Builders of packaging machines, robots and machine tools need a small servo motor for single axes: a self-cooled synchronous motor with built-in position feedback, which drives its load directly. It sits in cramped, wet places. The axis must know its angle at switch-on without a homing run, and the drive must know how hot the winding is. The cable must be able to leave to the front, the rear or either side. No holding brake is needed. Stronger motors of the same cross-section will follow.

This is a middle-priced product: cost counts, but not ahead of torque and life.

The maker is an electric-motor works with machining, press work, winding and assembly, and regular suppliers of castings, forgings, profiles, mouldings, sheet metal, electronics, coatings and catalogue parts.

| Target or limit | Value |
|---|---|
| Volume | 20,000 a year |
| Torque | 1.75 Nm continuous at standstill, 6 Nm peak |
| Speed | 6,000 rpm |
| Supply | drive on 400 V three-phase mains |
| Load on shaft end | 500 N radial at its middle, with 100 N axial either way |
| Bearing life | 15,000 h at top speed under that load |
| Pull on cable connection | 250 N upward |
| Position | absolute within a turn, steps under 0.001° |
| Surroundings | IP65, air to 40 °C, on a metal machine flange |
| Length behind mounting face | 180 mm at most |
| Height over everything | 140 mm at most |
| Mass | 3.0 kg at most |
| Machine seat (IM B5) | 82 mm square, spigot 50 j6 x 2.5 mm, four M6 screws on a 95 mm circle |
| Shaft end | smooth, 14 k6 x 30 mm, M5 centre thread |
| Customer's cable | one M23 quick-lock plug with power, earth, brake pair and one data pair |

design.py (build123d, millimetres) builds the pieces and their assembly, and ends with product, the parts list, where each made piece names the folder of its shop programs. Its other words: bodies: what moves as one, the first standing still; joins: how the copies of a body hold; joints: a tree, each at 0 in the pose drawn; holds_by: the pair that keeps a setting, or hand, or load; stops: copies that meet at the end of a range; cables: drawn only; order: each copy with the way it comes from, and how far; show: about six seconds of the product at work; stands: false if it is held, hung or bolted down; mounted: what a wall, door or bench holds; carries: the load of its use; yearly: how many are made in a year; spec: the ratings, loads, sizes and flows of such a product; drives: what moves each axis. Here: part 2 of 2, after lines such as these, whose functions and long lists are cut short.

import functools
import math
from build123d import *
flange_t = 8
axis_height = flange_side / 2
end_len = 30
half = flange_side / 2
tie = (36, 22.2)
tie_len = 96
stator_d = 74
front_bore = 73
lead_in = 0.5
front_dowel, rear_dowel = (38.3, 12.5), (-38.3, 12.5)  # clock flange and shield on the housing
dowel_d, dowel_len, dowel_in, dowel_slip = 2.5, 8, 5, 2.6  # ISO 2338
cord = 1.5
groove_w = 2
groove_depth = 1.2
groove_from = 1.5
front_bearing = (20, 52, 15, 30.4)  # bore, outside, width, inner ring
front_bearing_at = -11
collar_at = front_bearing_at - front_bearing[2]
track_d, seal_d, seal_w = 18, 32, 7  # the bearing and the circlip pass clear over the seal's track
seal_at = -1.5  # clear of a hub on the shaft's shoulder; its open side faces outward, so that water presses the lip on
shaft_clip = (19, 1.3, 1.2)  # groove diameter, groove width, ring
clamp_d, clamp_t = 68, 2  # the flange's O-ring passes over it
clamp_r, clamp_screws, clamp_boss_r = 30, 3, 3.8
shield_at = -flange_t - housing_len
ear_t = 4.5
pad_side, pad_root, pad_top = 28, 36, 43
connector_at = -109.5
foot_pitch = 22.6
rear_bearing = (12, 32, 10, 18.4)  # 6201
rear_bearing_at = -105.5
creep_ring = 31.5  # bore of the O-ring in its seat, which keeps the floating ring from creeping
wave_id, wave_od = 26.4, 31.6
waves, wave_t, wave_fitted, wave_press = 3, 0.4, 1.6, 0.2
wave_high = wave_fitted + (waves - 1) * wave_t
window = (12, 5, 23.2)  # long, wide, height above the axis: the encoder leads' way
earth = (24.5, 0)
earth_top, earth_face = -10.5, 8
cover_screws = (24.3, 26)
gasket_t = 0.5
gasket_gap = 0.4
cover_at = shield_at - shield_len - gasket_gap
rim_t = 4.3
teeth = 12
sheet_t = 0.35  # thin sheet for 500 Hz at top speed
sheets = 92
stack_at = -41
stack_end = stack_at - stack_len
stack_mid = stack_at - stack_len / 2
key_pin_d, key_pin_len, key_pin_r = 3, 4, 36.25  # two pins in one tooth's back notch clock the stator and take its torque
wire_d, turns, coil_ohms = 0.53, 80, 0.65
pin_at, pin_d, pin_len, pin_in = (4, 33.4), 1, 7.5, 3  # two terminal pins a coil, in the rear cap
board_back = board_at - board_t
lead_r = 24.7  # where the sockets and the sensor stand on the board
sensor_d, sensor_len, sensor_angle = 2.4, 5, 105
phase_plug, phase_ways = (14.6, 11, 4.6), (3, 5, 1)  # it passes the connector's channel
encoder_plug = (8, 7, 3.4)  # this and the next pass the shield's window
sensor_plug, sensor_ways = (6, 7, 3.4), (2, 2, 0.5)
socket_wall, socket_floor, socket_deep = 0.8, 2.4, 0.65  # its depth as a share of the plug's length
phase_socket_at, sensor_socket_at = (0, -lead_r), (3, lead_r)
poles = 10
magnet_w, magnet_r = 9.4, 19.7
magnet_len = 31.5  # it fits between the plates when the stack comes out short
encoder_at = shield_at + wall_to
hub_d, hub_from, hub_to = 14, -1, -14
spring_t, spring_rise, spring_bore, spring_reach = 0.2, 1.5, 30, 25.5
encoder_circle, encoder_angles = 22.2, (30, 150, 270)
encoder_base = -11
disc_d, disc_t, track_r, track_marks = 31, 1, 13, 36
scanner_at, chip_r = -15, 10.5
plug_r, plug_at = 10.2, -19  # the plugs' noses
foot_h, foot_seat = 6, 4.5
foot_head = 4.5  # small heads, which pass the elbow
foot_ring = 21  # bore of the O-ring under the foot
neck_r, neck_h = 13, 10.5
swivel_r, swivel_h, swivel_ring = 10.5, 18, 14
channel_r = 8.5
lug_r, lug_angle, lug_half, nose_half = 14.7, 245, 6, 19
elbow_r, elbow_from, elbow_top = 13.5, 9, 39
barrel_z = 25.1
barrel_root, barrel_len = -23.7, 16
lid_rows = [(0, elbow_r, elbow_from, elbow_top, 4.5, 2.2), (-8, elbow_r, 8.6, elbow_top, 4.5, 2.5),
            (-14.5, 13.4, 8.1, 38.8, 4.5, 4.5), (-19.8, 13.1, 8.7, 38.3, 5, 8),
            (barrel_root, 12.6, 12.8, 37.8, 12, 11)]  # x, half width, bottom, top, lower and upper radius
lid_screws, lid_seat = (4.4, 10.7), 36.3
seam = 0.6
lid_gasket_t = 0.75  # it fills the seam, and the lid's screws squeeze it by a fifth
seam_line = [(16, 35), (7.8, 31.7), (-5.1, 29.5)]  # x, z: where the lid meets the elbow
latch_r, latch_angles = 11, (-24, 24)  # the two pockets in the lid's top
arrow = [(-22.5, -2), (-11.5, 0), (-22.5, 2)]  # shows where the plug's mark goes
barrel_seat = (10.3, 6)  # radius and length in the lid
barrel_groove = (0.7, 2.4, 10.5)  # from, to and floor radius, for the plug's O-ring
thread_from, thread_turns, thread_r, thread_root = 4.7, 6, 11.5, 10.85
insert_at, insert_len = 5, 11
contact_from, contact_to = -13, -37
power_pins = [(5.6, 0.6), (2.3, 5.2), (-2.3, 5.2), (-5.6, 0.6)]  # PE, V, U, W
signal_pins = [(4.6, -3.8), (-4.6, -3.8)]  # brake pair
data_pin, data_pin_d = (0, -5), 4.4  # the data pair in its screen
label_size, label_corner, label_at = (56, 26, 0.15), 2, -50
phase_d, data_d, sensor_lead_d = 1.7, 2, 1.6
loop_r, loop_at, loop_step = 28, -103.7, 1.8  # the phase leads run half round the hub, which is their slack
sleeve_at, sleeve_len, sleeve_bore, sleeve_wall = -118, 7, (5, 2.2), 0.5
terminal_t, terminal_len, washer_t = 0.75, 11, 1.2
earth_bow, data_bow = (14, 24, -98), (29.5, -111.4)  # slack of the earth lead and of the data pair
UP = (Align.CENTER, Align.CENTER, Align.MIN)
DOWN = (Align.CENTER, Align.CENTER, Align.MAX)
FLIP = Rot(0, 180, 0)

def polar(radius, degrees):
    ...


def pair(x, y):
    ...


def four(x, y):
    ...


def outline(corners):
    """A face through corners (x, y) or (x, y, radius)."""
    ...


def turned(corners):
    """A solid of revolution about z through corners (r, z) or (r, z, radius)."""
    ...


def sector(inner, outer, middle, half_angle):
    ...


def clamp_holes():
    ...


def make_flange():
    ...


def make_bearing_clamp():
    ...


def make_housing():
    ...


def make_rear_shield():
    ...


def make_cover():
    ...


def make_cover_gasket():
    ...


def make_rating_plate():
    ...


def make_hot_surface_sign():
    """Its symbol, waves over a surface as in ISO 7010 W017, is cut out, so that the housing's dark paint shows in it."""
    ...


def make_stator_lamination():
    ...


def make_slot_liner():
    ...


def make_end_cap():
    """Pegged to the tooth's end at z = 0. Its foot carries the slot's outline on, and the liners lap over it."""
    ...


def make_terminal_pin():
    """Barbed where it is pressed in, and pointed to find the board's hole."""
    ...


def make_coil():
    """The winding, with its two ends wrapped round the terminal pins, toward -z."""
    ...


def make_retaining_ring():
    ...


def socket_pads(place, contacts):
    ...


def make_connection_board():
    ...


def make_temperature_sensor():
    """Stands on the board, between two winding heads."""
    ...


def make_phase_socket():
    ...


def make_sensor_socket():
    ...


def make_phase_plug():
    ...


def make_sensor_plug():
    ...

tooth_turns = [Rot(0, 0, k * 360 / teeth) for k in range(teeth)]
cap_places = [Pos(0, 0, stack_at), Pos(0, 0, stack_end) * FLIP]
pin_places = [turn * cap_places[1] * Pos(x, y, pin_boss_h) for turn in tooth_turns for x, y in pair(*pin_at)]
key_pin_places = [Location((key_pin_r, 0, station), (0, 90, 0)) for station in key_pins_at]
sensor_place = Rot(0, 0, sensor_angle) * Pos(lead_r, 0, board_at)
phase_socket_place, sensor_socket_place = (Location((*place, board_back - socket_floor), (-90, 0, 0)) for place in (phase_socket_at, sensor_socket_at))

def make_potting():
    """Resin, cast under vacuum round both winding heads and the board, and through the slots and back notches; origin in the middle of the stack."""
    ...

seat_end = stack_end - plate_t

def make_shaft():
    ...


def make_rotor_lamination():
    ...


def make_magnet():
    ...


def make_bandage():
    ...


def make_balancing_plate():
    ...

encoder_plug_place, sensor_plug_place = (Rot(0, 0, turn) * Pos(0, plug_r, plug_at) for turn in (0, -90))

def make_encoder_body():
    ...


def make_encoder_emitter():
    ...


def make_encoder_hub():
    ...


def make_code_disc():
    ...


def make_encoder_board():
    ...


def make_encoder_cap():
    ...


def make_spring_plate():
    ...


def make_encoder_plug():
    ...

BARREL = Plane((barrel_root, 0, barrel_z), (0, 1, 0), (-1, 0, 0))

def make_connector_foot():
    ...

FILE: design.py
@functools.cache
def elbow_shell():
    """Elbow and lid as one, before they are parted along their seam."""
    _, r, low, top, under, over = lid_rows[0]
    with BuildPart() as shell:
        for rows in (lid_rows[:4], lid_rows[3:]):
            for x, wide, z0, z1, below, above in rows:
                with BuildSketch(Plane.YZ.offset(x)):
                    add(outline([(-wide, z0, below), (wide, z0, below), (wide, z1, above), (-wide, z1, above)]))
            loft()
        with BuildSketch(Plane.YZ):
            add(outline([(0, low), (r, low, under), (r, top, over), (0, top)]))
        revolve(axis=Axis.Z, revolution_arc=-180)
        with BuildPart() as bosses:  # under the lid screws
            with BuildSketch(Plane.XY.offset(low + under)):
                add(outline([(0, 6), (7.8, 6), (7.8, r, 2), (0, r)]))
            extrude(amount=lid_seat - low - under)
            mirror(about=Plane.XZ)
        play = 0.05
        add(turned([(0, 0), (lug_r + 0.2, 0), (lug_r + 0.2, low), (neck_r + 0.1, low), (neck_r + 0.1, neck_h), (swivel_r + play, neck_h),
                    (swivel_r + play, swivel_h - 1 - play), (swivel_r + 0.6, swivel_h - 1 - play), (swivel_r + 0.6, swivel_h + play),
                    (channel_r, swivel_h + play), (channel_r, top - 3, 2), (0, top - 3)]), mode=Mode.SUBTRACT)
        with Locations(BARREL.location):
            Cylinder(*barrel_seat, align=DOWN, mode=Mode.SUBTRACT)
            Cylinder(channel_r + 0.5, -barrel_root, align=DOWN, mode=Mode.SUBTRACT)
        with Locations(*[(lid_screws[0], way * lid_screws[1], lid_seat) for way in (1, -1)]):
            Cylinder(1.25, 10, align=DOWN, mode=Mode.SUBTRACT)
            Cylinder(3.2, 5, align=UP, mode=Mode.SUBTRACT)
        with BuildSketch(Plane.XY.offset(top - 1.6)):
            with Locations(*[Rot(0, 0, a) * Pos(latch_r, 0) for a in latch_angles]):
                RectangleRounded(2, 5, 0.8)
        extrude(amount=2, mode=Mode.SUBTRACT)
        with BuildSketch(Plane.XY.offset(top - 1.4)):
            Polygon(*arrow, align=None)
        extrude(amount=2, mode=Mode.SUBTRACT)
    return shell.part


def elbow_share(grow):
    """The part of the shell that is the elbow; the rest is the lid."""
    *top, (knee_x, knee_z) = [(x, z + grow) for x, z in seam_line]
    with BuildPart() as share:
        with BuildSketch(Plane.XZ):
            add(outline([(knee_x - grow, 0), (top[0][0], 0), *top, (knee_x - grow, knee_z, 8)]))
        extrude(amount=elbow_r + 2, both=True)
        Cylinder(swivel_r + 1.7 + grow, swivel_h + 1 + grow, align=UP)
    return share.part


def make_connector_elbow():
    with BuildPart() as elbow:
        add(elbow_shell())
        add(elbow_share(0), mode=Mode.INTERSECT)
    return elbow.part


def make_lid_gasket():
    with BuildPart() as gasket:
        add(elbow_shell())
        add(elbow_share((seam + lid_gasket_t) / 2), mode=Mode.INTERSECT)
        add(elbow_share((seam - lid_gasket_t) / 2), mode=Mode.SUBTRACT)
    return gasket.part


def make_connector_lid():
    """It carries the barrel and the contacts, and lifts off the elbow for wiring and for the foot's screws."""
    with BuildPart() as lid:
        add(elbow_shell())
        add(elbow_share(seam), mode=Mode.SUBTRACT)
        with BuildSketch(Plane.XY.offset(foot_h + 1)):
            add(sector(neck_r + 0.2, lug_r + 0.5, 180, nose_half))  # meets the foot's stop
        extrude(amount=elbow_from - foot_h)
    return lid.part


def make_connector_barrel():
    """M23 x 1 quick-lock receptacle: the thread has three flats."""
    (seat_r, seat_len), (start, stop, floor), bore = barrel_seat, barrel_groove, channel_r + 0.5
    collar_r, collar_end, nose_r, thread_end = thread_r - 0.2, stop + 0.9, thread_root - 0.25, thread_from + thread_turns
    crests = [(r, thread_from + k + step) for k in range(thread_turns) for r, step in ((thread_root, 0), (thread_r, 0.42), (thread_r, 0.58))]
    with BuildPart() as barrel:
        add(turned([(bore, -seat_len), (seat_r, -seat_len), (seat_r, 0), (collar_r, 0), (collar_r, start), (floor, start), (floor, stop), (collar_r, stop),
                    (collar_r, collar_end), (thread_root, collar_end + 0.2), *crests, (thread_root, thread_end), (nose_r, thread_end),
                    (nose_r, barrel_len - lead_in), (nose_r - lead_in, barrel_len), (bore, barrel_len)]))
        with Locations((0, 0, collar_end)):
            with PolarLocations(thread_r + 0.2, 3, 180):
                Box(2, 8, 8, align=UP, mode=Mode.SUBTRACT)
    return barrel.part


def make_contact_insert():
    with BuildPart() as insert:
        Cylinder(channel_r + 0.5, insert_len, align=DOWN)
        with Locations((0, -channel_r + 0.2, 0)):
            Box(2, 1.2, 8, align=UP)  # key
        with Locations(*[(y, -z) for y, z in power_pins]):
            Hole(1)
        with Locations(*[(y, -z) for y, z in signal_pins]):
            Hole(0.5)
        with Locations((data_pin[0], -data_pin[1])):
            Hole(data_pin_d / 2)
    return insert.part


def contact(d):
    with BuildPart() as pin:
        Cylinder(d / 2, contact_from - contact_to, align=UP)
        fillet(pin.edges().sort_by(Axis.Z)[-1], 0.4 * d)
    return pin.part


def make_power_contact():
    return contact(2)


def make_signal_contact():
    return contact(1)


def make_data_contact():
    """Two pins in a shell, which takes the data pair's screen."""
    long, deep = contact_from - contact_to, 7
    with BuildPart() as shell:
        Cylinder(data_pin_d / 2, long, align=UP)
        with Locations((0, 0, long - deep)):
            Cylinder(data_pin_d / 2 - 0.3, deep, align=UP, mode=Mode.SUBTRACT)
            with Locations(*pair(0.8, 0)):
                Cylinder(0.3, deep - 1, align=UP)
    return shell.part


# ================================================================ standard parts

def screw(d, length, head_d, head_h, key):
    with BuildPart() as bolt:
        add(turned([(0, -length), (0.38 * d, -length), (d / 2, 0.12 * d - length), (d / 2, 0), (head_d / 2, 0), (head_d / 2, head_h, 0.1 * d), (0, head_h)]))
        with BuildSketch(Plane.XY.offset(head_h)):
            RegularPolygon(key / 2, 6, major_radius=False)
        extrude(amount=-0.65 * head_h, mode=Mode.SUBTRACT)
    return bolt.part


def make_tie_bolt():
    return screw(4, tie_len, 7, 2.8, 2.5)  # head as DIN 7984 M4


def make_cover_screw():
    return screw(3, 10, 5.5, 2, 2)  # DIN 7984 M3 x 10


def make_clamp_screw():
    return screw(3, 8, 5.5, 2, 2)  # DIN 7984 M3 x 8


def make_foot_screw():
    return screw(3, 10, foot_head, 2, 2)


def make_spring_plate_screw():
    return screw(3, 6, 5.5, 3, 2.5)  # ISO 4762 M3 x 6


def make_encoder_screw():
    return screw(4, 12, 7, 4, 3)  # ISO 4762 M4 x 12


def make_earth_screw():
    return screw(4, 8, 7, 4, 3)  # ISO 4762 M4 x 8


def make_lid_screw():
    return screw(2.5, 9, 4.5, 2.3, 2)


def parallel_pin(d, length):
    with BuildPart() as pin:
        Cylinder(d / 2, length, align=UP)
        chamfer(pin.edges().filter_by(GeomType.CIRCLE), d / 10)
    return pin.part


def make_dowel():
    return parallel_pin(dowel_d, dowel_len)


def make_key_pin():
    return parallel_pin(key_pin_d, key_pin_len)


def make_lead_sleeve():
    """Lies flat round the data and sensor cables in the shield's window."""
    with BuildPart() as sleeve:
        with BuildSketch():
            SlotOverall(*[size + 2 * sleeve_wall for size in sleeve_bore])
            SlotOverall(*sleeve_bore, mode=Mode.SUBTRACT)
        extrude(amount=-sleeve_len)
    return sleeve.part


def o_ring(bore):
    with BuildPart() as ring:
        Torus((bore + cord) / 2, cord / 2)
    return ring.part


def bearing_inner(size):
    bore, _, wide, ring = size
    with BuildPart() as inner:
        Cylinder(ring / 2, wide, align=UP)
        Hole(bore / 2)
        with Locations((0, 0, wide / 2)):
            Torus(ring / 2 + 2.5, 3, mode=Mode.SUBTRACT)  # raceway
    return inner.part


def bearing_outer(size):
    _, outside, wide, ring = size
    with BuildPart() as outer:
        Cylinder(outside / 2, wide, align=UP)
        chamfer(outer.edges().filter_by(GeomType.CIRCLE), 0.3)
        Hole(ring / 2 + 0.05)
        with Locations((0, 0, wide / 2)):
            Torus(ring / 2 + 2.5, 2.98)  # the row of balls
    return outer.part


def make_shaft_seal():
    r, room = track_d / 2, (seal_d - track_d) / 2
    ring = [(0.93, 0), (1, 0.1), (1, 0.9), (0.93, 1), (0.76, 1), (0.72, 0.95), (0.72, 0.28)]
    lip = [(0.3, 0.28), (0.25, 0.42), (0.3, 0.56), (0.41, 0.62), (0.41, 0.72), (0.36, 0.88), (0.3, 0.95), (0.23, 0.95), (0, 0.72), (0.205, 0.28), (0.22, 0)]
    return turned([*[(r + a * room, b * seal_w) for a, b in ring], *[(r + a * seal_w, b * seal_w) for a, b in lip]])


def make_shaft_circlip():
    inner, lug, back, hole, wide, gap = shaft_clip[0] / 2, 4, 2.6, 2, 4, 3.8
    across = (gap + wide) / 2
    with BuildPart() as ring:
        with BuildSketch() as flat:
            with Locations((0, 0.2 * back)):
                Circle(inner + 0.8 * back)
            with Locations((-across, -0.6 * inner), (across, -0.6 * inner)):
                Rectangle(wide, inner + lug, align=(Align.CENTER, Align.MAX))
            Circle(inner + lug, mode=Mode.INTERSECT)
            Circle(inner, mode=Mode.SUBTRACT)
            Rectangle(gap, inner + 2 * lug, align=(Align.CENTER, Align.MAX), mode=Mode.SUBTRACT)
            fillet(flat.vertices(), 0.15 * back)
            with Locations(*[(way * across, -math.sqrt((inner + lug - hole) ** 2 - across**2)) for way in (-1, 1)]):
                Circle(hole / 2, mode=Mode.SUBTRACT)
        extrude(amount=shaft_clip[2])
    return ring.part


def make_wave_spring():
    wave = (wave_fitted + wave_press - wave_t) / 2
    rims = [Edge.make_spline([(*polar(d / 2, a), wave + wave * math.cos(math.radians(3 * a))) for a in range(0, 360, 10)], periodic=True) for d in (wave_id, wave_od)]
    with BuildPart() as washer:
        extrude(Face.make_surface_from_curves(*rims), amount=wave_t, dir=(0, 0, 1))
    return washer.part


def make_earth_terminal():
    with BuildPart() as terminal:
        with BuildSketch():
            Circle(4)
            Rectangle(2.8, 6.8, align=(Align.CENTER, Align.MIN))
            Circle(2.15, mode=Mode.SUBTRACT)
        extrude(amount=terminal_t)
        with BuildSketch(Plane.XZ.offset(-6.2)):
            with Locations((0, 1.65)):
                Circle(1.65)
                Circle(0.9, mode=Mode.SUBTRACT)
        extrude(amount=6.2 - terminal_len)
    return terminal.part


def make_lock_washer():
    with BuildPart() as washer:
        Cylinder(3.5, washer_t, align=UP)
        Hole(2.3)
        with Locations(Location((3.5, 0, washer_t / 2), (30, 0, 0))):
            Box(3.5, 0.25, 4 * washer_t, mode=Mode.SUBTRACT)
    return washer.part


# ================================================================ assembly

MOTOR = Plane((0, 0, axis_height), (0, 1, 0), (1, 0, 0)).location
foot_at = axis_height + pad_top
FOOT = Pos(connector_at, 0, foot_at)
MOUTH = FOOT * BARREL.location


def on_axis(station):
    return MOTOR * Pos(0, 0, station)


SHIELD, COVER, ENCODER = on_axis(shield_at), on_axis(cover_at), on_axis(encoder_at)
EARTH = SHIELD * Pos(*earth, earth_top)

if __name__ == "__main__":
    stator_lamination, rotor_lamination, slot_liner, end_cap, coil = make_stator_lamination(), make_rotor_lamination(), make_slot_liner(), make_end_cap(), make_coil()
    retaining_ring, magnet, balancing_plate, tie_bolt = make_retaining_ring(), make_magnet(), make_balancing_plate(), make_tie_bolt()
    cover_screw, plate_screw, lid_screw = make_cover_screw(), make_spring_plate_screw(), make_lid_screw()
    power_contact, signal_contact, dowel = make_power_contact(), make_signal_contact(), make_dowel()
    clamp_screw, foot_screw, key_pin = make_clamp_screw(), make_foot_screw(), make_key_pin()
    terminal_pin, small_plug, wave_spring = make_terminal_pin(), make_sensor_plug(), make_wave_spring()
    ring_at = groove_from + groove_w / 2
    assembly = Compound(children=[
        MOTOR * make_flange(),  # Flange-1
        on_axis(-flange_t) * make_housing(),  # Housing-1
        SHIELD * make_rear_shield(),  # Rear shield-1
        COVER * make_cover(),  # Cover-1
        COVER * Pos(0, 0, (gasket_gap - gasket_t) / 2) * make_cover_gasket(),  # Cover gasket-1
        on_axis(-flange_t - ring_at) * o_ring(front_bore - 2 * cord),  # Flange O-ring-1
        on_axis(shield_at + ring_at) * o_ring(stator_d - 2 * cord),  # Shield O-ring-1
        *[MOTOR * place * dowel for place in (Pos(*front_dowel, -flange_t - dowel_in), Pos(*rear_dowel, shield_at + dowel_in - dowel_len))],  # Dowel
        *[MOTOR * place * key_pin for place in key_pin_places],  # Key pin
        *[SHIELD * Pos(x, y, -ear_t) * FLIP * tie_bolt for x, y in four(*tie)],  # Tie bolt
        *[COVER * Pos(x, y, -rim_t) * FLIP * cover_screw for x, y in four(*cover_screws)],  # Cover screw
        Plane((label_at, half, axis_height), (-1, 0, 0), (0, 1, 0)).location * make_rating_plate(),  # Rating plate-1
        Plane((label_at, -half, axis_height), (1, 0, 0), (0, -1, 0)).location * make_hot_surface_sign(),  # Hot-surface sign-1
        *[on_axis(stack_end + n * sheet_t) * turn * stator_lamination for turn in tooth_turns for n in range(sheets)],  # Stator lamination
        *[on_axis(stack_mid) * turn * side * slot_liner for turn in tooth_turns for side in (Pos(), FLIP)],  # Slot liner
        *[MOTOR * turn * place * end_cap for turn in tooth_turns for place in cap_places],  # End cap
        *[MOTOR * place * terminal_pin for place in pin_places],  # Terminal pin
        *[on_axis(stack_mid) * turn * coil for turn in tooth_turns],  # Coil
        *[MOTOR * place * retaining_ring for place in cap_places],  # Retaining ring
        on_axis(board_back) * make_connection_board(),  # Connection board-1
        MOTOR * sensor_place * make_temperature_sensor(),  # Temperature sensor-1
        on_axis(stack_mid) * make_potting(),  # Potting-1
        MOTOR * phase_socket_place * make_phase_socket(),  # Phase socket-1
        MOTOR * phase_socket_place * make_phase_plug(),  # Phase plug-1
        MOTOR * sensor_socket_place * make_sensor_socket(),  # Sensor socket-1
        *[place * small_plug for place in (MOTOR * sensor_socket_place, ENCODER * sensor_plug_place)],  # Sensor plug
        MOTOR * Pos(0, window[2], sleeve_at) * make_lead_sleeve(),  # Lead sleeve-1
        MOTOR * make_shaft(),  # Shaft-1
        *[on_axis(stack_end + n * sheet_t) * rotor_lamination for n in range(sheets)],  # Rotor lamination
        *[on_axis(stack_at) * Rot(0, 0, k * 360 / poles) * magnet for k in range(poles)],  # Magnet
        on_axis(stack_mid) * make_bandage(),  # Bandage-1
        *[on_axis(station) * balancing_plate for station in (stack_at, seat_end)],  # Balancing plate
        on_axis(collar_at) * bearing_inner(front_bearing),  # Front bearing inner ring-1
        on_axis(collar_at) * bearing_outer(front_bearing),  # Front bearing outer ring-1
        on_axis(rear_bearing_at - rear_bearing[2]) * bearing_inner(rear_bearing),  # Rear bearing inner ring-1
        on_axis(rear_bearing_at - rear_bearing[2]) * bearing_outer(rear_bearing),  # Rear bearing outer ring-1
        on_axis(rear_bearing_at - rear_bearing[2] / 2) * o_ring(creep_ring),  # Bearing O-ring-1
        on_axis(collar_at - clamp_t) * make_bearing_clamp(),  # Bearing clamp-1
        *[on_axis(collar_at - clamp_t) * Pos(x, y) * FLIP * clamp_screw for x, y in clamp_holes()],  # Clamp screw
        on_axis(front_bearing_at) * make_shaft_circlip(),  # Shaft circlip-1
        *[on_axis(rear_bearing_at - rear_bearing[2] - wave_high - wave_press / 2 + k * wave_t) * wave_spring for k in range(waves)],  # Wave spring
        on_axis(seal_at - seal_w) * make_shaft_seal(),  # Shaft seal-1
        ENCODER * make_encoder_body(),  # Encoder body-1
        ENCODER * Pos(0, -track_r, encoder_base) * make_encoder_emitter(),  # Encoder emitter-1
        ENCODER * make_encoder_hub(),  # Encoder hub-1
        ENCODER * Pos(0, 0, encoder_base - 1) * make_code_disc(),  # Code disc-1
        ENCODER * Pos(0, 0, scanner_at) * make_encoder_board(),  # Encoder board-1
        ENCODER * make_encoder_cap(),  # Encoder cap-1
        ENCODER * make_spring_plate(),  # Encoder spring plate-1
        ENCODER * encoder_plug_place * make_encoder_plug(),  # Encoder plug-1
        ENCODER * Pos(0, 0, hub_to) * FLIP * make_encoder_screw(),  # Encoder screw-1
        *[ENCODER * Pos(*polar(encoder_circle, a), -spring_t) * FLIP * plate_screw for a in encoder_angles],  # Spring plate screw
        EARTH * make_earth_terminal(),  # Earth terminal-1
        EARTH * Pos(0, 0, terminal_t) * make_lock_washer(),  # Lock washer-1
        EARTH * Pos(0, 0, terminal_t + washer_t) * make_earth_screw(),  # Earth screw-1
        FOOT * Pos(0, 0, groove_depth / 2) * o_ring(foot_ring),  # Foot O-ring-1
        FOOT * make_connector_foot(),  # Connector foot-1
        *[FOOT * Pos(x, y, foot_seat) * foot_screw for x, y in four(foot_pitch / 2, foot_pitch / 2)],  # Foot screw
        FOOT * Pos(0, 0, swivel_ring) * o_ring(2 * (swivel_r - cord) + 0.1),  # Swivel O-ring-1
        FOOT * make_connector_elbow(),  # Connector elbow-1
        FOOT * make_lid_gasket(),  # Lid gasket-1
        FOOT * make_connector_lid(),  # Connector lid-1
        *[FOOT * Pos(lid_screws[0], way * lid_screws[1], lid_seat) * lid_screw for way in (1, -1)],  # Lid screw
        MOUTH * make_connector_barrel(),  # Connector barrel-1
        MOUTH * Pos(0, 0, sum(barrel_groove[:2]) / 2) * o_ring(2 * barrel_groove[2] - 0.2),  # Barrel O-ring-1
        MOUTH * Pos(0, 0, insert_at) * make_contact_insert(),  # Contact insert-1
        *[MOUTH * Pos(y, -z, barrel_root - contact_from) * power_contact for y, z in power_pins],  # Power contact
        *[MOUTH * Pos(y, -z, barrel_root - contact_from) * signal_contact for y, z in signal_pins],  # Signal contact
        MOUTH * Pos(data_pin[0], -data_pin[1], barrel_root - contact_from) * make_data_contact(),  # Data contact-1
    ])


def at(x, y, station):
    """A point of the motor's section in the product's frame."""
    return [station, x, axis_height + y]


def copies(name, count, first=1):
    return [f"{name}-{n}" for n in range(first, first + count)]


def made(folder, material, finish):
    return {"folder": folder, "material": material, "finish": finish}


def bought(name, material, finish, grams, **more):
    return {"bought": name, "material": material, "finish": finish, "grams": grams, **more}


def locked(kind, d, pitch, length, grams, threaded=None):
    """A screw with a patch of thread-locking adhesive, DIN 267-27."""
    return bought(f"{kind} M{d}x{length}, 8.8, with locking patch", "steel", "blackened steel", grams,
                  threads=[{"male": True, "d": d, "pitch": pitch, "from": [0, 0, (threaded or length) - length], "to": [0, 0, -length]}])


PAINT = "#242220 paint"
ENCODER_UNIT = "optical absolute encoder 37 mm, 20 bit, SIL2, 7 to 12 V 1 W, two-wire, rated to 115 C, with spring plate"
CONNECTOR_UNIT = "M23 hybrid receptacle, angled, rotatable, 630 V 30 A, IP67"
pieces = {
    "Flange": made("flange", "aluminium A380", PAINT),
    "Bearing clamp": made("bearing_clamp", "structural steel S355", "zinc steel"),
    "Housing": made("housing", "aluminium 6063-T6", PAINT),
    "Rear shield": made("rear_shield", "aluminium A380", PAINT),
    "Cover": made("cover", "aluminium A380", PAINT),
    "Cover gasket": made("cover_gasket", "rubber FKM", "black rubber"),
    "Rating plate": made("rating_plate", "PET", "silver plastic"),
    "Hot-surface sign": made("hot_surface_sign", "PET", "#f5c400 plastic"),
    "Stator lamination": made("stator_lamination", "electrical steel M270-35A", "steel"),
    "Slot liner": made("slot_liner", "PET", "white plastic"),  # polyester fleece-film-fleece laminate, class 155
    "End cap": made("end_cap", "PPS-GF40", "black plastic"),
    "Retaining ring": made("retaining_ring", "PPS-GF40", "black plastic"),
    "Connection board": made("connection_board", "FR4", "green plastic"),
    "Shaft": made("shaft", "steel C45", "bright steel"),
    "Rotor lamination": made("rotor_lamination", "electrical steel M270-35A", "steel"),
    "Balancing plate": made("balancing_plate", "brass C360", "brass"),
    "Coil": bought(f"enamelled copper wire {wire_d} mm, grade 2, class 180, {turns} turns", "copper", "copper", 16.5),
    "Terminal pin": bought(f"terminal pin {pin_d} x {pin_len}, barbed, pointed, tinned", "brass", "tin", 0.05),
    "Phase socket": bought("keyed board socket, 3 ways, 5 mm pitch, 630 V 10 A, 150 C", "PA6-GF30 V0", "white plastic", 1.2),
    "Phase plug": bought("keyed crimp plug, 3 ways, 5 mm pitch, 630 V 10 A, 150 C, latching", "PA6-GF30 V0", "white plastic", 1.2),
    "Sensor socket": bought("keyed board socket, 2 ways, 2 mm pitch, 150 C", "PA6-GF30 V0", "white plastic", 0.3),
    "Sensor plug": bought("keyed crimp plug, 2 ways, 2 mm pitch, 150 C, latching", "PA6-GF30 V0", "white plastic", 0.2),
    "Potting": bought("epoxy resin for vacuum casting, class 155", "epoxy resin", "clear", 57),
    "Temperature sensor": bought(f"PT1000 temperature sensor in a ceramic sleeve {sensor_d} x {sensor_len}", "ceramic", "white plastic", 0.1),
    "Magnet": bought(f"NdFeB loaf magnet N42SH {magnet_w} x 3.2 x {magnet_len}, nickel plated", "NdFeB", "nickel", 6.7),
    "Bandage": bought("glass fibre banding tape 0.3 mm, resin impregnated", "glass fibre tape", "#c9b26a plastic", 2.2),
    # Both bearings are ordered 2Z, C3, filled for life with polyurea grease for -40 to 160 C.
    "Front bearing inner ring": {"bought": "BEARING 6304"},
    "Front bearing outer ring": {"bought": "BEARING 6304"},
    "Rear bearing inner ring": {"bought": "BEARING 6201"},
    "Rear bearing outer ring": {"bought": "BEARING 6201"},
    "Shaft circlip": bought("shaft circlip DIN 471 20 x 1.2, groove 19 x 1.3", "spring steel", "blackened spring steel", 1.3),
    # The three nested washers press harder than the rated thrust, so the rotor never lifts off.
    "Wave spring": bought(f"wave spring washer for bearing 6201, {wave_od} x {wave_id} x {wave_t}, 50 N", "spring steel", "bright steel", 0.7, flexible=True),
    # The lip, and the room behind it, take the bearings' grease before the seal goes in.
    "Shaft seal": bought(f"rotary shaft seal {track_d} x {seal_d} x {seal_w}, type A, FKM, stainless garter spring", "rubber FKM", "black rubber", 8.5),
    "Bearing O-ring": {"bought": "ORING 31.5x1.5", "material": "rubber FKM"},
    "Flange O-ring": {"bought": "ORING 70x1.5", "material": "rubber FKM"},
    "Shield O-ring": {"bought": "ORING 71x1.5", "material": "rubber FKM"},
    "Foot O-ring": {"bought": "ORING 21x1.5", "material": "rubber FKM"},
    "Dowel": {"bought": "ISO2338 2.5x8"},
    "Key pin": {"bought": "ISO2338 3x4"},
    "Lead sleeve": bought(f"silicone sleeving, 4 bore, {sleeve_len} long", "silicone", "#b5482a rubber", 0.07),
    "Tie bolt": locked("low head socket tie bolt", 4, 0.7, tie_len, 10, threaded=20),
    "Cover screw": locked("DIN 7984 low head socket screw", 3, 0.5, 10, 0.8),
    "Clamp screw": locked("DIN 7984 low head socket screw", 3, 0.5, 8, 0.7),
    "Foot screw": locked(f"socket screw with small low head {foot_head} x 2,", 3, 0.5, 10, 0.7),
    "Encoder screw": locked("ISO 4762 socket screw", 4, 0.7, 12, 2),
    "Spring plate screw": locked("ISO 4762 socket screw", 3, 0.5, 6, 0.7),
    "Earth screw": {"bought": "ISO4762 M4x8"},
    "Earth terminal": bought("crimp ring terminal M4, bare, 0.5-1.5 mm2", "copper, tinned", "tin", 0.6),
    "Lock washer": bought("spring lock washer M4, DIN 7980, square section, 4.1 x 7 x 1.2", "zinc steel", "zinc steel", 0.2),
    "Encoder body": bought(ENCODER_UNIT, "aluminium", "aluminium", 35),
    "Encoder emitter": bought(ENCODER_UNIT, "PC", "#c0281e plastic", 0.3),
    "Encoder hub": bought(ENCODER_UNIT, "stainless steel", "stainless steel", 10),
    "Code disc": bought(ENCODER_UNIT, "glass", "chrome", 1.3),
    "Encoder board": bought(ENCODER_UNIT, "FR4", "green plastic", 5),
    "Encoder cap": bought(ENCODER_UNIT, "aluminium", "aluminium", 7),
    "Encoder spring plate": bought(ENCODER_UNIT, "stainless spring steel 301", "stainless steel", 0.7),
    "Encoder plug": bought("keyed crimp plug, 3 ways, 2 mm pitch, 150 C, latching", "PA6-GF30 V0", "white plastic", 0.3),
    "Connector foot": bought(CONNECTOR_UNIT, "zinc", PAINT, 33),
    "Connector elbow": bought(CONNECTOR_UNIT, "zinc", PAINT, 35),
    "Connector lid": bought(CONNECTOR_UNIT, "zinc", PAINT, 55),
    "Lid gasket": bought(CONNECTOR_UNIT, "rubber FKM", "black rubber", 0.9),
    "Lid screw": bought(CONNECTOR_UNIT, "steel", "blackened steel", 0.5),
    "Connector barrel": bought(CONNECTOR_UNIT, "brass", "chrome", 20),
    "Swivel O-ring": bought(CONNECTOR_UNIT, "rubber FKM", "black rubber", 0.2),
    "Barrel O-ring": bought(CONNECTOR_UNIT, "rubber FKM", "black rubber", 0.2),
    "Contact insert": bought(CONNECTOR_UNIT, "PA6-GF30 V0", "#d9701e plastic", 3.5),
    "Power contact": bought(CONNECTOR_UNIT, "brass", "gold", 0.6),
    "Signal contact": bought(CONNECTOR_UNIT, "brass", "gold", 0.15),
    "Data contact": bought(CONNECTOR_UNIT, "brass", "gold", 1.5),
}

# ---- What moves, and what is joined
stacks = [copies("Stator lamination", sheets, 1 + k * sheets) for k in range(teeth)]
liners = [copies("Slot liner", 2, 1 + 2 * k) for k in range(teeth)]
caps = [copies("End cap", 2, 1 + 2 * k) for k in range(teeth)]
coils, rotor_stack, magnets = copies("Coil", teeth), copies("Rotor lamination", sheets), copies("Magnet", poles)
pins = [copies("Terminal pin", 2, 1 + 2 * k) for k in range(teeth)]
plates = copies("Balancing plate", 2)
on_board = ["Temperature sensor-1", "Phase socket-1", "Sensor socket-1"]
encoder = ["Encoder body-1", "Encoder emitter-1", "Encoder hub-1", "Code disc-1", "Encoder board-1", "Encoder cap-1", "Encoder spring plate-1"]
lid = ["Connector lid-1", "Connector barrel-1", "Barrel O-ring-1", "Contact insert-1", *copies("Power contact", 4), *copies("Signal contact", 2), "Data contact-1"]
elbow = ["Connector elbow-1", "Lid gasket-1", *lid, *copies("Lid screw", 2)]
rotor = ["Shaft-1", *rotor_stack, *magnets, "Bandage-1", *plates, "Front bearing inner ring-1", "Rear bearing inner ring-1", "Shaft circlip-1",
         "Encoder hub-1", "Code disc-1", "Encoder screw-1"]

joins = [
    *[[a, b, "glue"] for stack in (*stacks, rotor_stack) for a, b in zip(stack, stack[1:])],  # bonding varnish
    *[[stack[-1], "Retaining ring-1", "press"] for stack in stacks],
    *[[stack[0], "Retaining ring-2", "press"] for stack in stacks],
    ["Potting-1", "Housing-1", "glue"],  # the resin bonds, but the torque goes by the housing's shrink fit on the closed ring of teeth, and by the key pins
    *[[coil_name, held, "tie"] for k, coil_name in enumerate(coils) for held in (*caps[k], *liners[k])],
    *[[pin, caps[k][1], "press"] for k in range(teeth) for pin in pins[k]],
    *[[pin, other, "solder"] for k in range(teeth) for pin in pins[k] for other in (coils[k], "Connection board-1")],
    *[[name, "Connection board-1", "solder"] for name in on_board],
    *[["Potting-1", held, "glue"] for held in (*coils, *sum(caps, []), "Retaining ring-1", "Retaining ring-2", "Temperature sensor-1", "Connection board-1")],
    *[[name, "Shaft-1", "press"] for name in (*rotor_stack, *plates, "Front bearing inner ring-1", "Rear bearing inner ring-1")],
    *[[name, plates[0], "glue"] for name in magnets],  # each butts on the plate and is glued along the whole stack, between two ribs
    *[["Bandage-1", name, "glue"] for name in magnets],
    *[[name, "Housing-1", "press"] for name in (*copies("Dowel", 2), *copies("Key pin", 2))],
    ["Shaft seal-1", "Flange-1", "press"],
    ["Shaft circlip-1", "Shaft-1", "snap"],
    *[[name, "Encoder body-1", "glue"] for name in ("Encoder emitter-1", "Encoder cap-1")],
    ["Encoder board-1", "Encoder cap-1", "press"],
    ["Encoder spring plate-1", "Encoder body-1", "crimp"],  # the three rivets
    # The plugs are pushed in and latch
    ["Phase plug-1", "Phase socket-1", "press"],
    ["Sensor plug-1", "Sensor socket-1", "press"],
    *[[name, "Encoder board-1", "press"] for name in ("Encoder plug-1", "Sensor plug-2")],
    ["Rating plate-1", "Housing-1", "glue"],
    ["Hot-surface sign-1", "Housing-1", "glue"],
]

# ---- Order of assembly
FRONT, REAR, TOP = [1, 0, 0], [-1, 0, 0], [0, 0, 1]


def put(names, way=None, travel=None, **more):
    step = {"put": [names] if isinstance(names, str) else names, **more}
    return {**step, "from": way, "travel": travel} if way else step


def across(degrees):
    return [0, *polar(1, degrees)]


def tooth_group(k):
    turn = k * 360 / teeth
    return {"group": f"tooth {k + 1}", "steps": [
        put(stacks[k][0]), *[put(name, FRONT, 5) for name in stacks[k][1:]],
        put(caps[k][0], FRONT, 10), put(caps[k][1], REAR, 10), put(pins[k], REAR, 10),
        put(liners[k][0], across(turn), 12), put(liners[k][1], across(turn + 180), 12),  # their flaps stand open until the coil is wound
        put(coils[k], in_place="wound")]}  # the winder wraps both ends round the pins, where they are dip soldered


order = [
    *[tooth_group(k) for k in range(teeth)],
    {"group": "board", "steps": [put("Connection board-1"), put(on_board[0], FRONT, 10), put(on_board[1:], REAR, 10)]},
    {"group": "stator", "steps": [  # a fixture pushes the twelve teeth together radially, all at once
        put("@tooth 1"), *[put(f"@tooth {k + 1}", FRONT, 60) for k in range(1, teeth)],
        put("Retaining ring-1", FRONT, 15), put("Retaining ring-2", REAR, 15), put("@board", REAR, 10)]},
    {"group": "wound housing", "steps": [  # the housing is warmed to 160 C for the stator; the resin is cast under vacuum round a mandrel
        put("Housing-1"), put(copies("Key pin", 2), across(0), 10), put("@stator", REAR, 70), put("Potting-1", in_place="poured"),
        put("Dowel-1", FRONT, 10), put("Dowel-2", REAR, 10)]},
    {"group": "rotor stack", "steps": [put(rotor_stack[0]), *[put(name, FRONT, 5) for name in rotor_stack[1:]]]},
    {"group": "rotor", "steps": [
        put("Shaft-1"), put(plates[0], REAR, 105), put("@rotor stack", REAR, 100), put(plates[1], REAR, 70),
        *[put(name, across(90 + k * 360 / poles), 10) for k, name in enumerate(magnets)], put("Bandage-1", in_place="wound"),
        put(["Rear bearing inner ring-1", "Rear bearing outer ring-1"], REAR, 35)]},
    {"group": "shield", "steps": [
        put("Rear shield-1"), put("Foot O-ring-1", TOP, 10),
        # The connector is bought in two halves. Foot and elbow come joined; with the lid off, all four screws stand clear.
        put(["Connector foot-1", "Swivel O-ring-1", "Connector elbow-1", "Lid gasket-1"], TOP, 10), put(copies("Foot screw", 4), TOP, 40),
        # The lid comes with its leads, plugs and earth terminal crimped on. They drop through the foot into the open shield.
        put(lid, TOP, 35), put(copies("Lid screw", 2), TOP, 15),
        put("Earth terminal-1", FRONT, 25), put("Lock washer-1", FRONT, 25), put("Earth screw-1", FRONT, 30),
        put("Lead sleeve-1", in_place="threaded"),  # with the data and sensor cables, whose plugs go ahead through the window
        *[put(name, FRONT, 35) for name in copies("Wave spring", waves)], put("Bearing O-ring-1", FRONT, 30), put("Shield O-ring-1", FRONT, 10)]},
    put("Flange-1"),
    put(["Front bearing inner ring-1", "Front bearing outer ring-1"], REAR, 25),
    put("Bearing clamp-1", REAR, 10),
    put(copies("Clamp screw", clamp_screws), REAR, 15),
    put("Flange O-ring-1", REAR, 20),
    put("@rotor", REAR, 65),  # a tube through the seal's seat backs the inner ring
    put("Shaft circlip-1", FRONT, 45),
    put("Shaft seal-1", FRONT, 40),
    put("@wound housing", REAR, 130),
    put(["Phase plug-1", "Sensor plug-1"], REAR, 12),  # while the shield is held 35 off its seat, which their leads allow
    put("@shield", REAR, 55),
    put(copies("Tie bolt", 4), REAR, 100),
    put(encoder, REAR, 20),
    put("Encoder screw-1", REAR, 30),
    put(copies("Spring plate screw", 3), REAR, 40),
    put("Encoder plug-1", TOP, 10),
    put("Sensor plug-2", across(0), 10),
    put("Cover gasket-1", REAR, 25),
    put("Cover-1", REAR, 25),
    put(copies("Cover screw", 4), REAR, 35),
    put("Rating plate-1", [0, 1, 0], 10),
    put("Hot-surface sign-1", [0, -1, 0], 10),
]

# ---- Leads


def in_connector(x, y, z):
    return [connector_at + x, y, foot_at + z]


def arcs(*points):
    """Points (place, direction) on the frame, with a further one between each two where two arcs meet."""
    way = [(Vector(place), Vector(direction).normalized()) for place, direction in points]
    laid = way[:1]
    for (a, da), (b, db) in zip(way, way[1:]):
        chord, along = (b - a).length, (b - a).dot(da + db)
        reach = chord**2 / (along + math.sqrt(along**2 + 2 * (1 - da.dot(db)) * chord**2))
        near, far = a + da * reach, b - db * reach
        laid += [((near + far) / 2, (far - near).normalized()), (b, db)]
    return [["frame", [round(v, 2) for v in place], [round(v, 3) for v in direction]] for place, direction in laid]


def to_contact(way, x, y, z):
    """A lead's way through the shield, then up the connector, x off its swivel, to the contact at y, z of the barrel."""
    bend = 8
    return [*arcs(*way, (in_connector(x, y, -6), TOP)), ["frame", in_connector(x, y, 0), TOP],
            ["elbow", in_connector(x, y, barrel_z + z - bend), TOP], ["elbow", in_connector(x - bend, y, barrel_z + z), REAR],
            ["elbow", in_connector(contact_from, y, barrel_z + z), REAR]]


def round_hub(radius, degrees, station):
    """A point on a circle round the shaft, heading clockwise as seen from the shaft end."""
    return at(*polar(radius, degrees), station), across(degrees - 90)


def phase_lead(number, pin, x, colour):
    """From its way of the phase plug half round the hub, and up into the connector."""
    pad, station = socket_pads(phase_socket_at, phase_ways)[number], loop_at - number * loop_step
    way = [(at(*pad, board_back - socket_floor - phase_plug[1]), REAR), round_hub(lead_r + 0.5, 243 + 10 * number, station),
           *[round_hub(loop_r, degrees, station) for degrees in (195, 160)], round_hub(loop_r - 2, 117 + 4 * number, station)]
    return {"d": phase_d, "finish": colour, "through": to_contact(way, x, *pin)}


def data_cable():
    """From the encoder's plug forward through the sleeve. Its bow, between sleeve and connector, is its slack for the swivel."""
    x, mouth, plug = -data_d / 2 - 0.1, plug_r + encoder_plug[1], encoder_at + plug_at
    way = [(at(0, mouth, plug), TOP), (at(0, window[2], plug + window[2] - mouth), FRONT), (at(x, window[2], sleeve_at - sleeve_len), FRONT),
           (at(x, window[2], sleeve_at), FRONT), (at(x, *data_bow), TOP)]
    return {"d": data_d, "finish": "blue plastic", "through": to_contact(way, -3, *data_pin)}

def sensor_cable():
    """From the stator's socket through the sleeve, and a quarter round the encoder: that length is drawn forward while the shield stands off."""
    x, mouth, plug, bend = sensor_lead_d / 2 + 0.4, plug_r + sensor_plug[1], encoder_at + plug_at, 5
    return {"d": sensor_lead_d, "finish": "red plastic", "through": arcs(
        (at(*sensor_socket_at, board_back - socket_floor - sensor_plug[1]), REAR), (at(x, window[2], sleeve_at + 8), REAR), (at(x, window[2], sleeve_at - sleeve_len), REAR),
        (at(*polar(mouth + bend, 55), plug + 6), [-0.7, *polar(1, 55 - 90)]), (at(mouth + bend, bend, plug), [0, 0, -1]), (at(mouth, 0, plug), across(180)))}


earth_station = shield_at + earth_top + 1.65
# Supply, all through the M23 connector from the drive in the cabinet, which also holds the stop circuit (safe torque off):
#   U, V, W: inverter on 3 x 400 V, which also limits the current: 2.2 A at standstill torque, 8.5 A peak;
#            0.75 mm2 ETFE leads, 600 V, to the phase plug, whose socket is J1 of the connection board;
#            four coils in series a phase (2.6 ohm; warm, 0.8 N m/A and 48 V per 1000 rpm), star point on the board;
#            the sequence U, V, W turns the shaft clockwise, seen from the shaft end (IEC 60034-8)
#   PE:      0.75 mm2 lead to the ring terminal on its own screw in the rear shield; bare joint faces and screw seats bond the rest
#   Encoder: 10 V, 0.1 A, supply and data on one twisted, screened pair from the data contact to the encoder's plug;
#            the screen runs from the contact's shell to way 3, which is the encoder's case
#   PT1000:  on the connection board; a two-core cable with a plug at each end takes it to the encoder, which sends the reading
#   Brake:   none in this version; its two contacts are spare
cables = [
    phase_lead(0, power_pins[2], 3, "brown plastic"),  # U
    phase_lead(1, power_pins[1], 0, "black plastic"),  # V
    phase_lead(2, power_pins[3], 0, "grey plastic"),  # W
    {"d": phase_d, "finish": "#7fb23a plastic",
     "through": to_contact([(at(earth[0], terminal_len, earth_station), TOP), (at(*earth_bow), [-0.2, -1, 0.5])], 0, *power_pins[0])},
    data_cable(),
    sensor_cable(),
]
swivel_range = [lug_angle + lug_half + nose_half - 180 - 360, lug_angle - lug_half - nose_half - 180]

product = {
    "name": "Synchronous servo motor, 82 mm flange, single cable",
    "yearly": 20000,
    "pieces": pieces,
    "bodies": {"frame": ["Flange-1"], "rotor": rotor, "elbow": elbow},
    "joins": joins,
    "joints": [
        {"name": "shaft", "type": "hinge", "on": "frame", "moves": "rotor", "at": at(0, 0, front_bearing_at - front_bearing[2] / 2), "axis": FRONT},
        {"name": "swivel", "type": "hinge", "on": "frame", "moves": "elbow", "at": [connector_at, 0, foot_at + swivel_ring], "axis": TOP,
         "range": swivel_range, "holds_by": ["Swivel O-ring-1", "Connector elbow-1"]},
    ],
    "stops": [{"joint": "swivel", "at": end, "between": ["Connector lid-1", "Connector foot-1"]} for end in swivel_range],
    # At 1.75 N m the hot copper loses 52 W, and 65 W at 6000 rpm, where iron and magnets add 24 W, and seal and bearings 20 W. The case and the machine's
    # flange shed 1.7 W/K and the potted winding stands 0.5 K/W over the case: 57 K warm at rest and 97 K at top speed, of 105 K allowed.
    "drives": [{"joint": "shaft", "by": ["Coil-1", "Magnet-1"], "rated": 1.75, "peak": 6, "speed": 36000, "brake": False}],
    "cables": cables,
    "order": order,
    "show": [{"move": {"swivel": -180}, "seconds": 1.2}, {"move": {"swivel": 0}, "seconds": 1.2},
             {"move": {"shaft": 1440}, "seconds": 2}, {"move": {"shaft": 0}, "seconds": 1.6}],
    "carries": [{"on": ["Shaft-1"], "newtons": 500}],
    "stands": False,
    "mounted": ["Flange-1"],
    "spec": {"grams": 2750, "size": [193, 82, 123], "volts": 400, "ip": 65, "mates": [["Flange-1", "PCD 95"], ["Shaft-1", "M5"]],
             "loads": [{"on": "Shaft-1", "newtons": 500, "way": [0, 0, -1], "at": at(0, 0, end_len / 2)},
                       {"on": "Shaft-1", "newtons": 100, "way": REAR, "at": at(0, 0, end_len)},
                       {"joint": "shaft", "newton_metres": 6},
                       {"on": "Connector barrel-1", "newtons": 250, "way": TOP, "at": in_connector(barrel_root - barrel_len / 2, 0, barrel_z)}]},
}
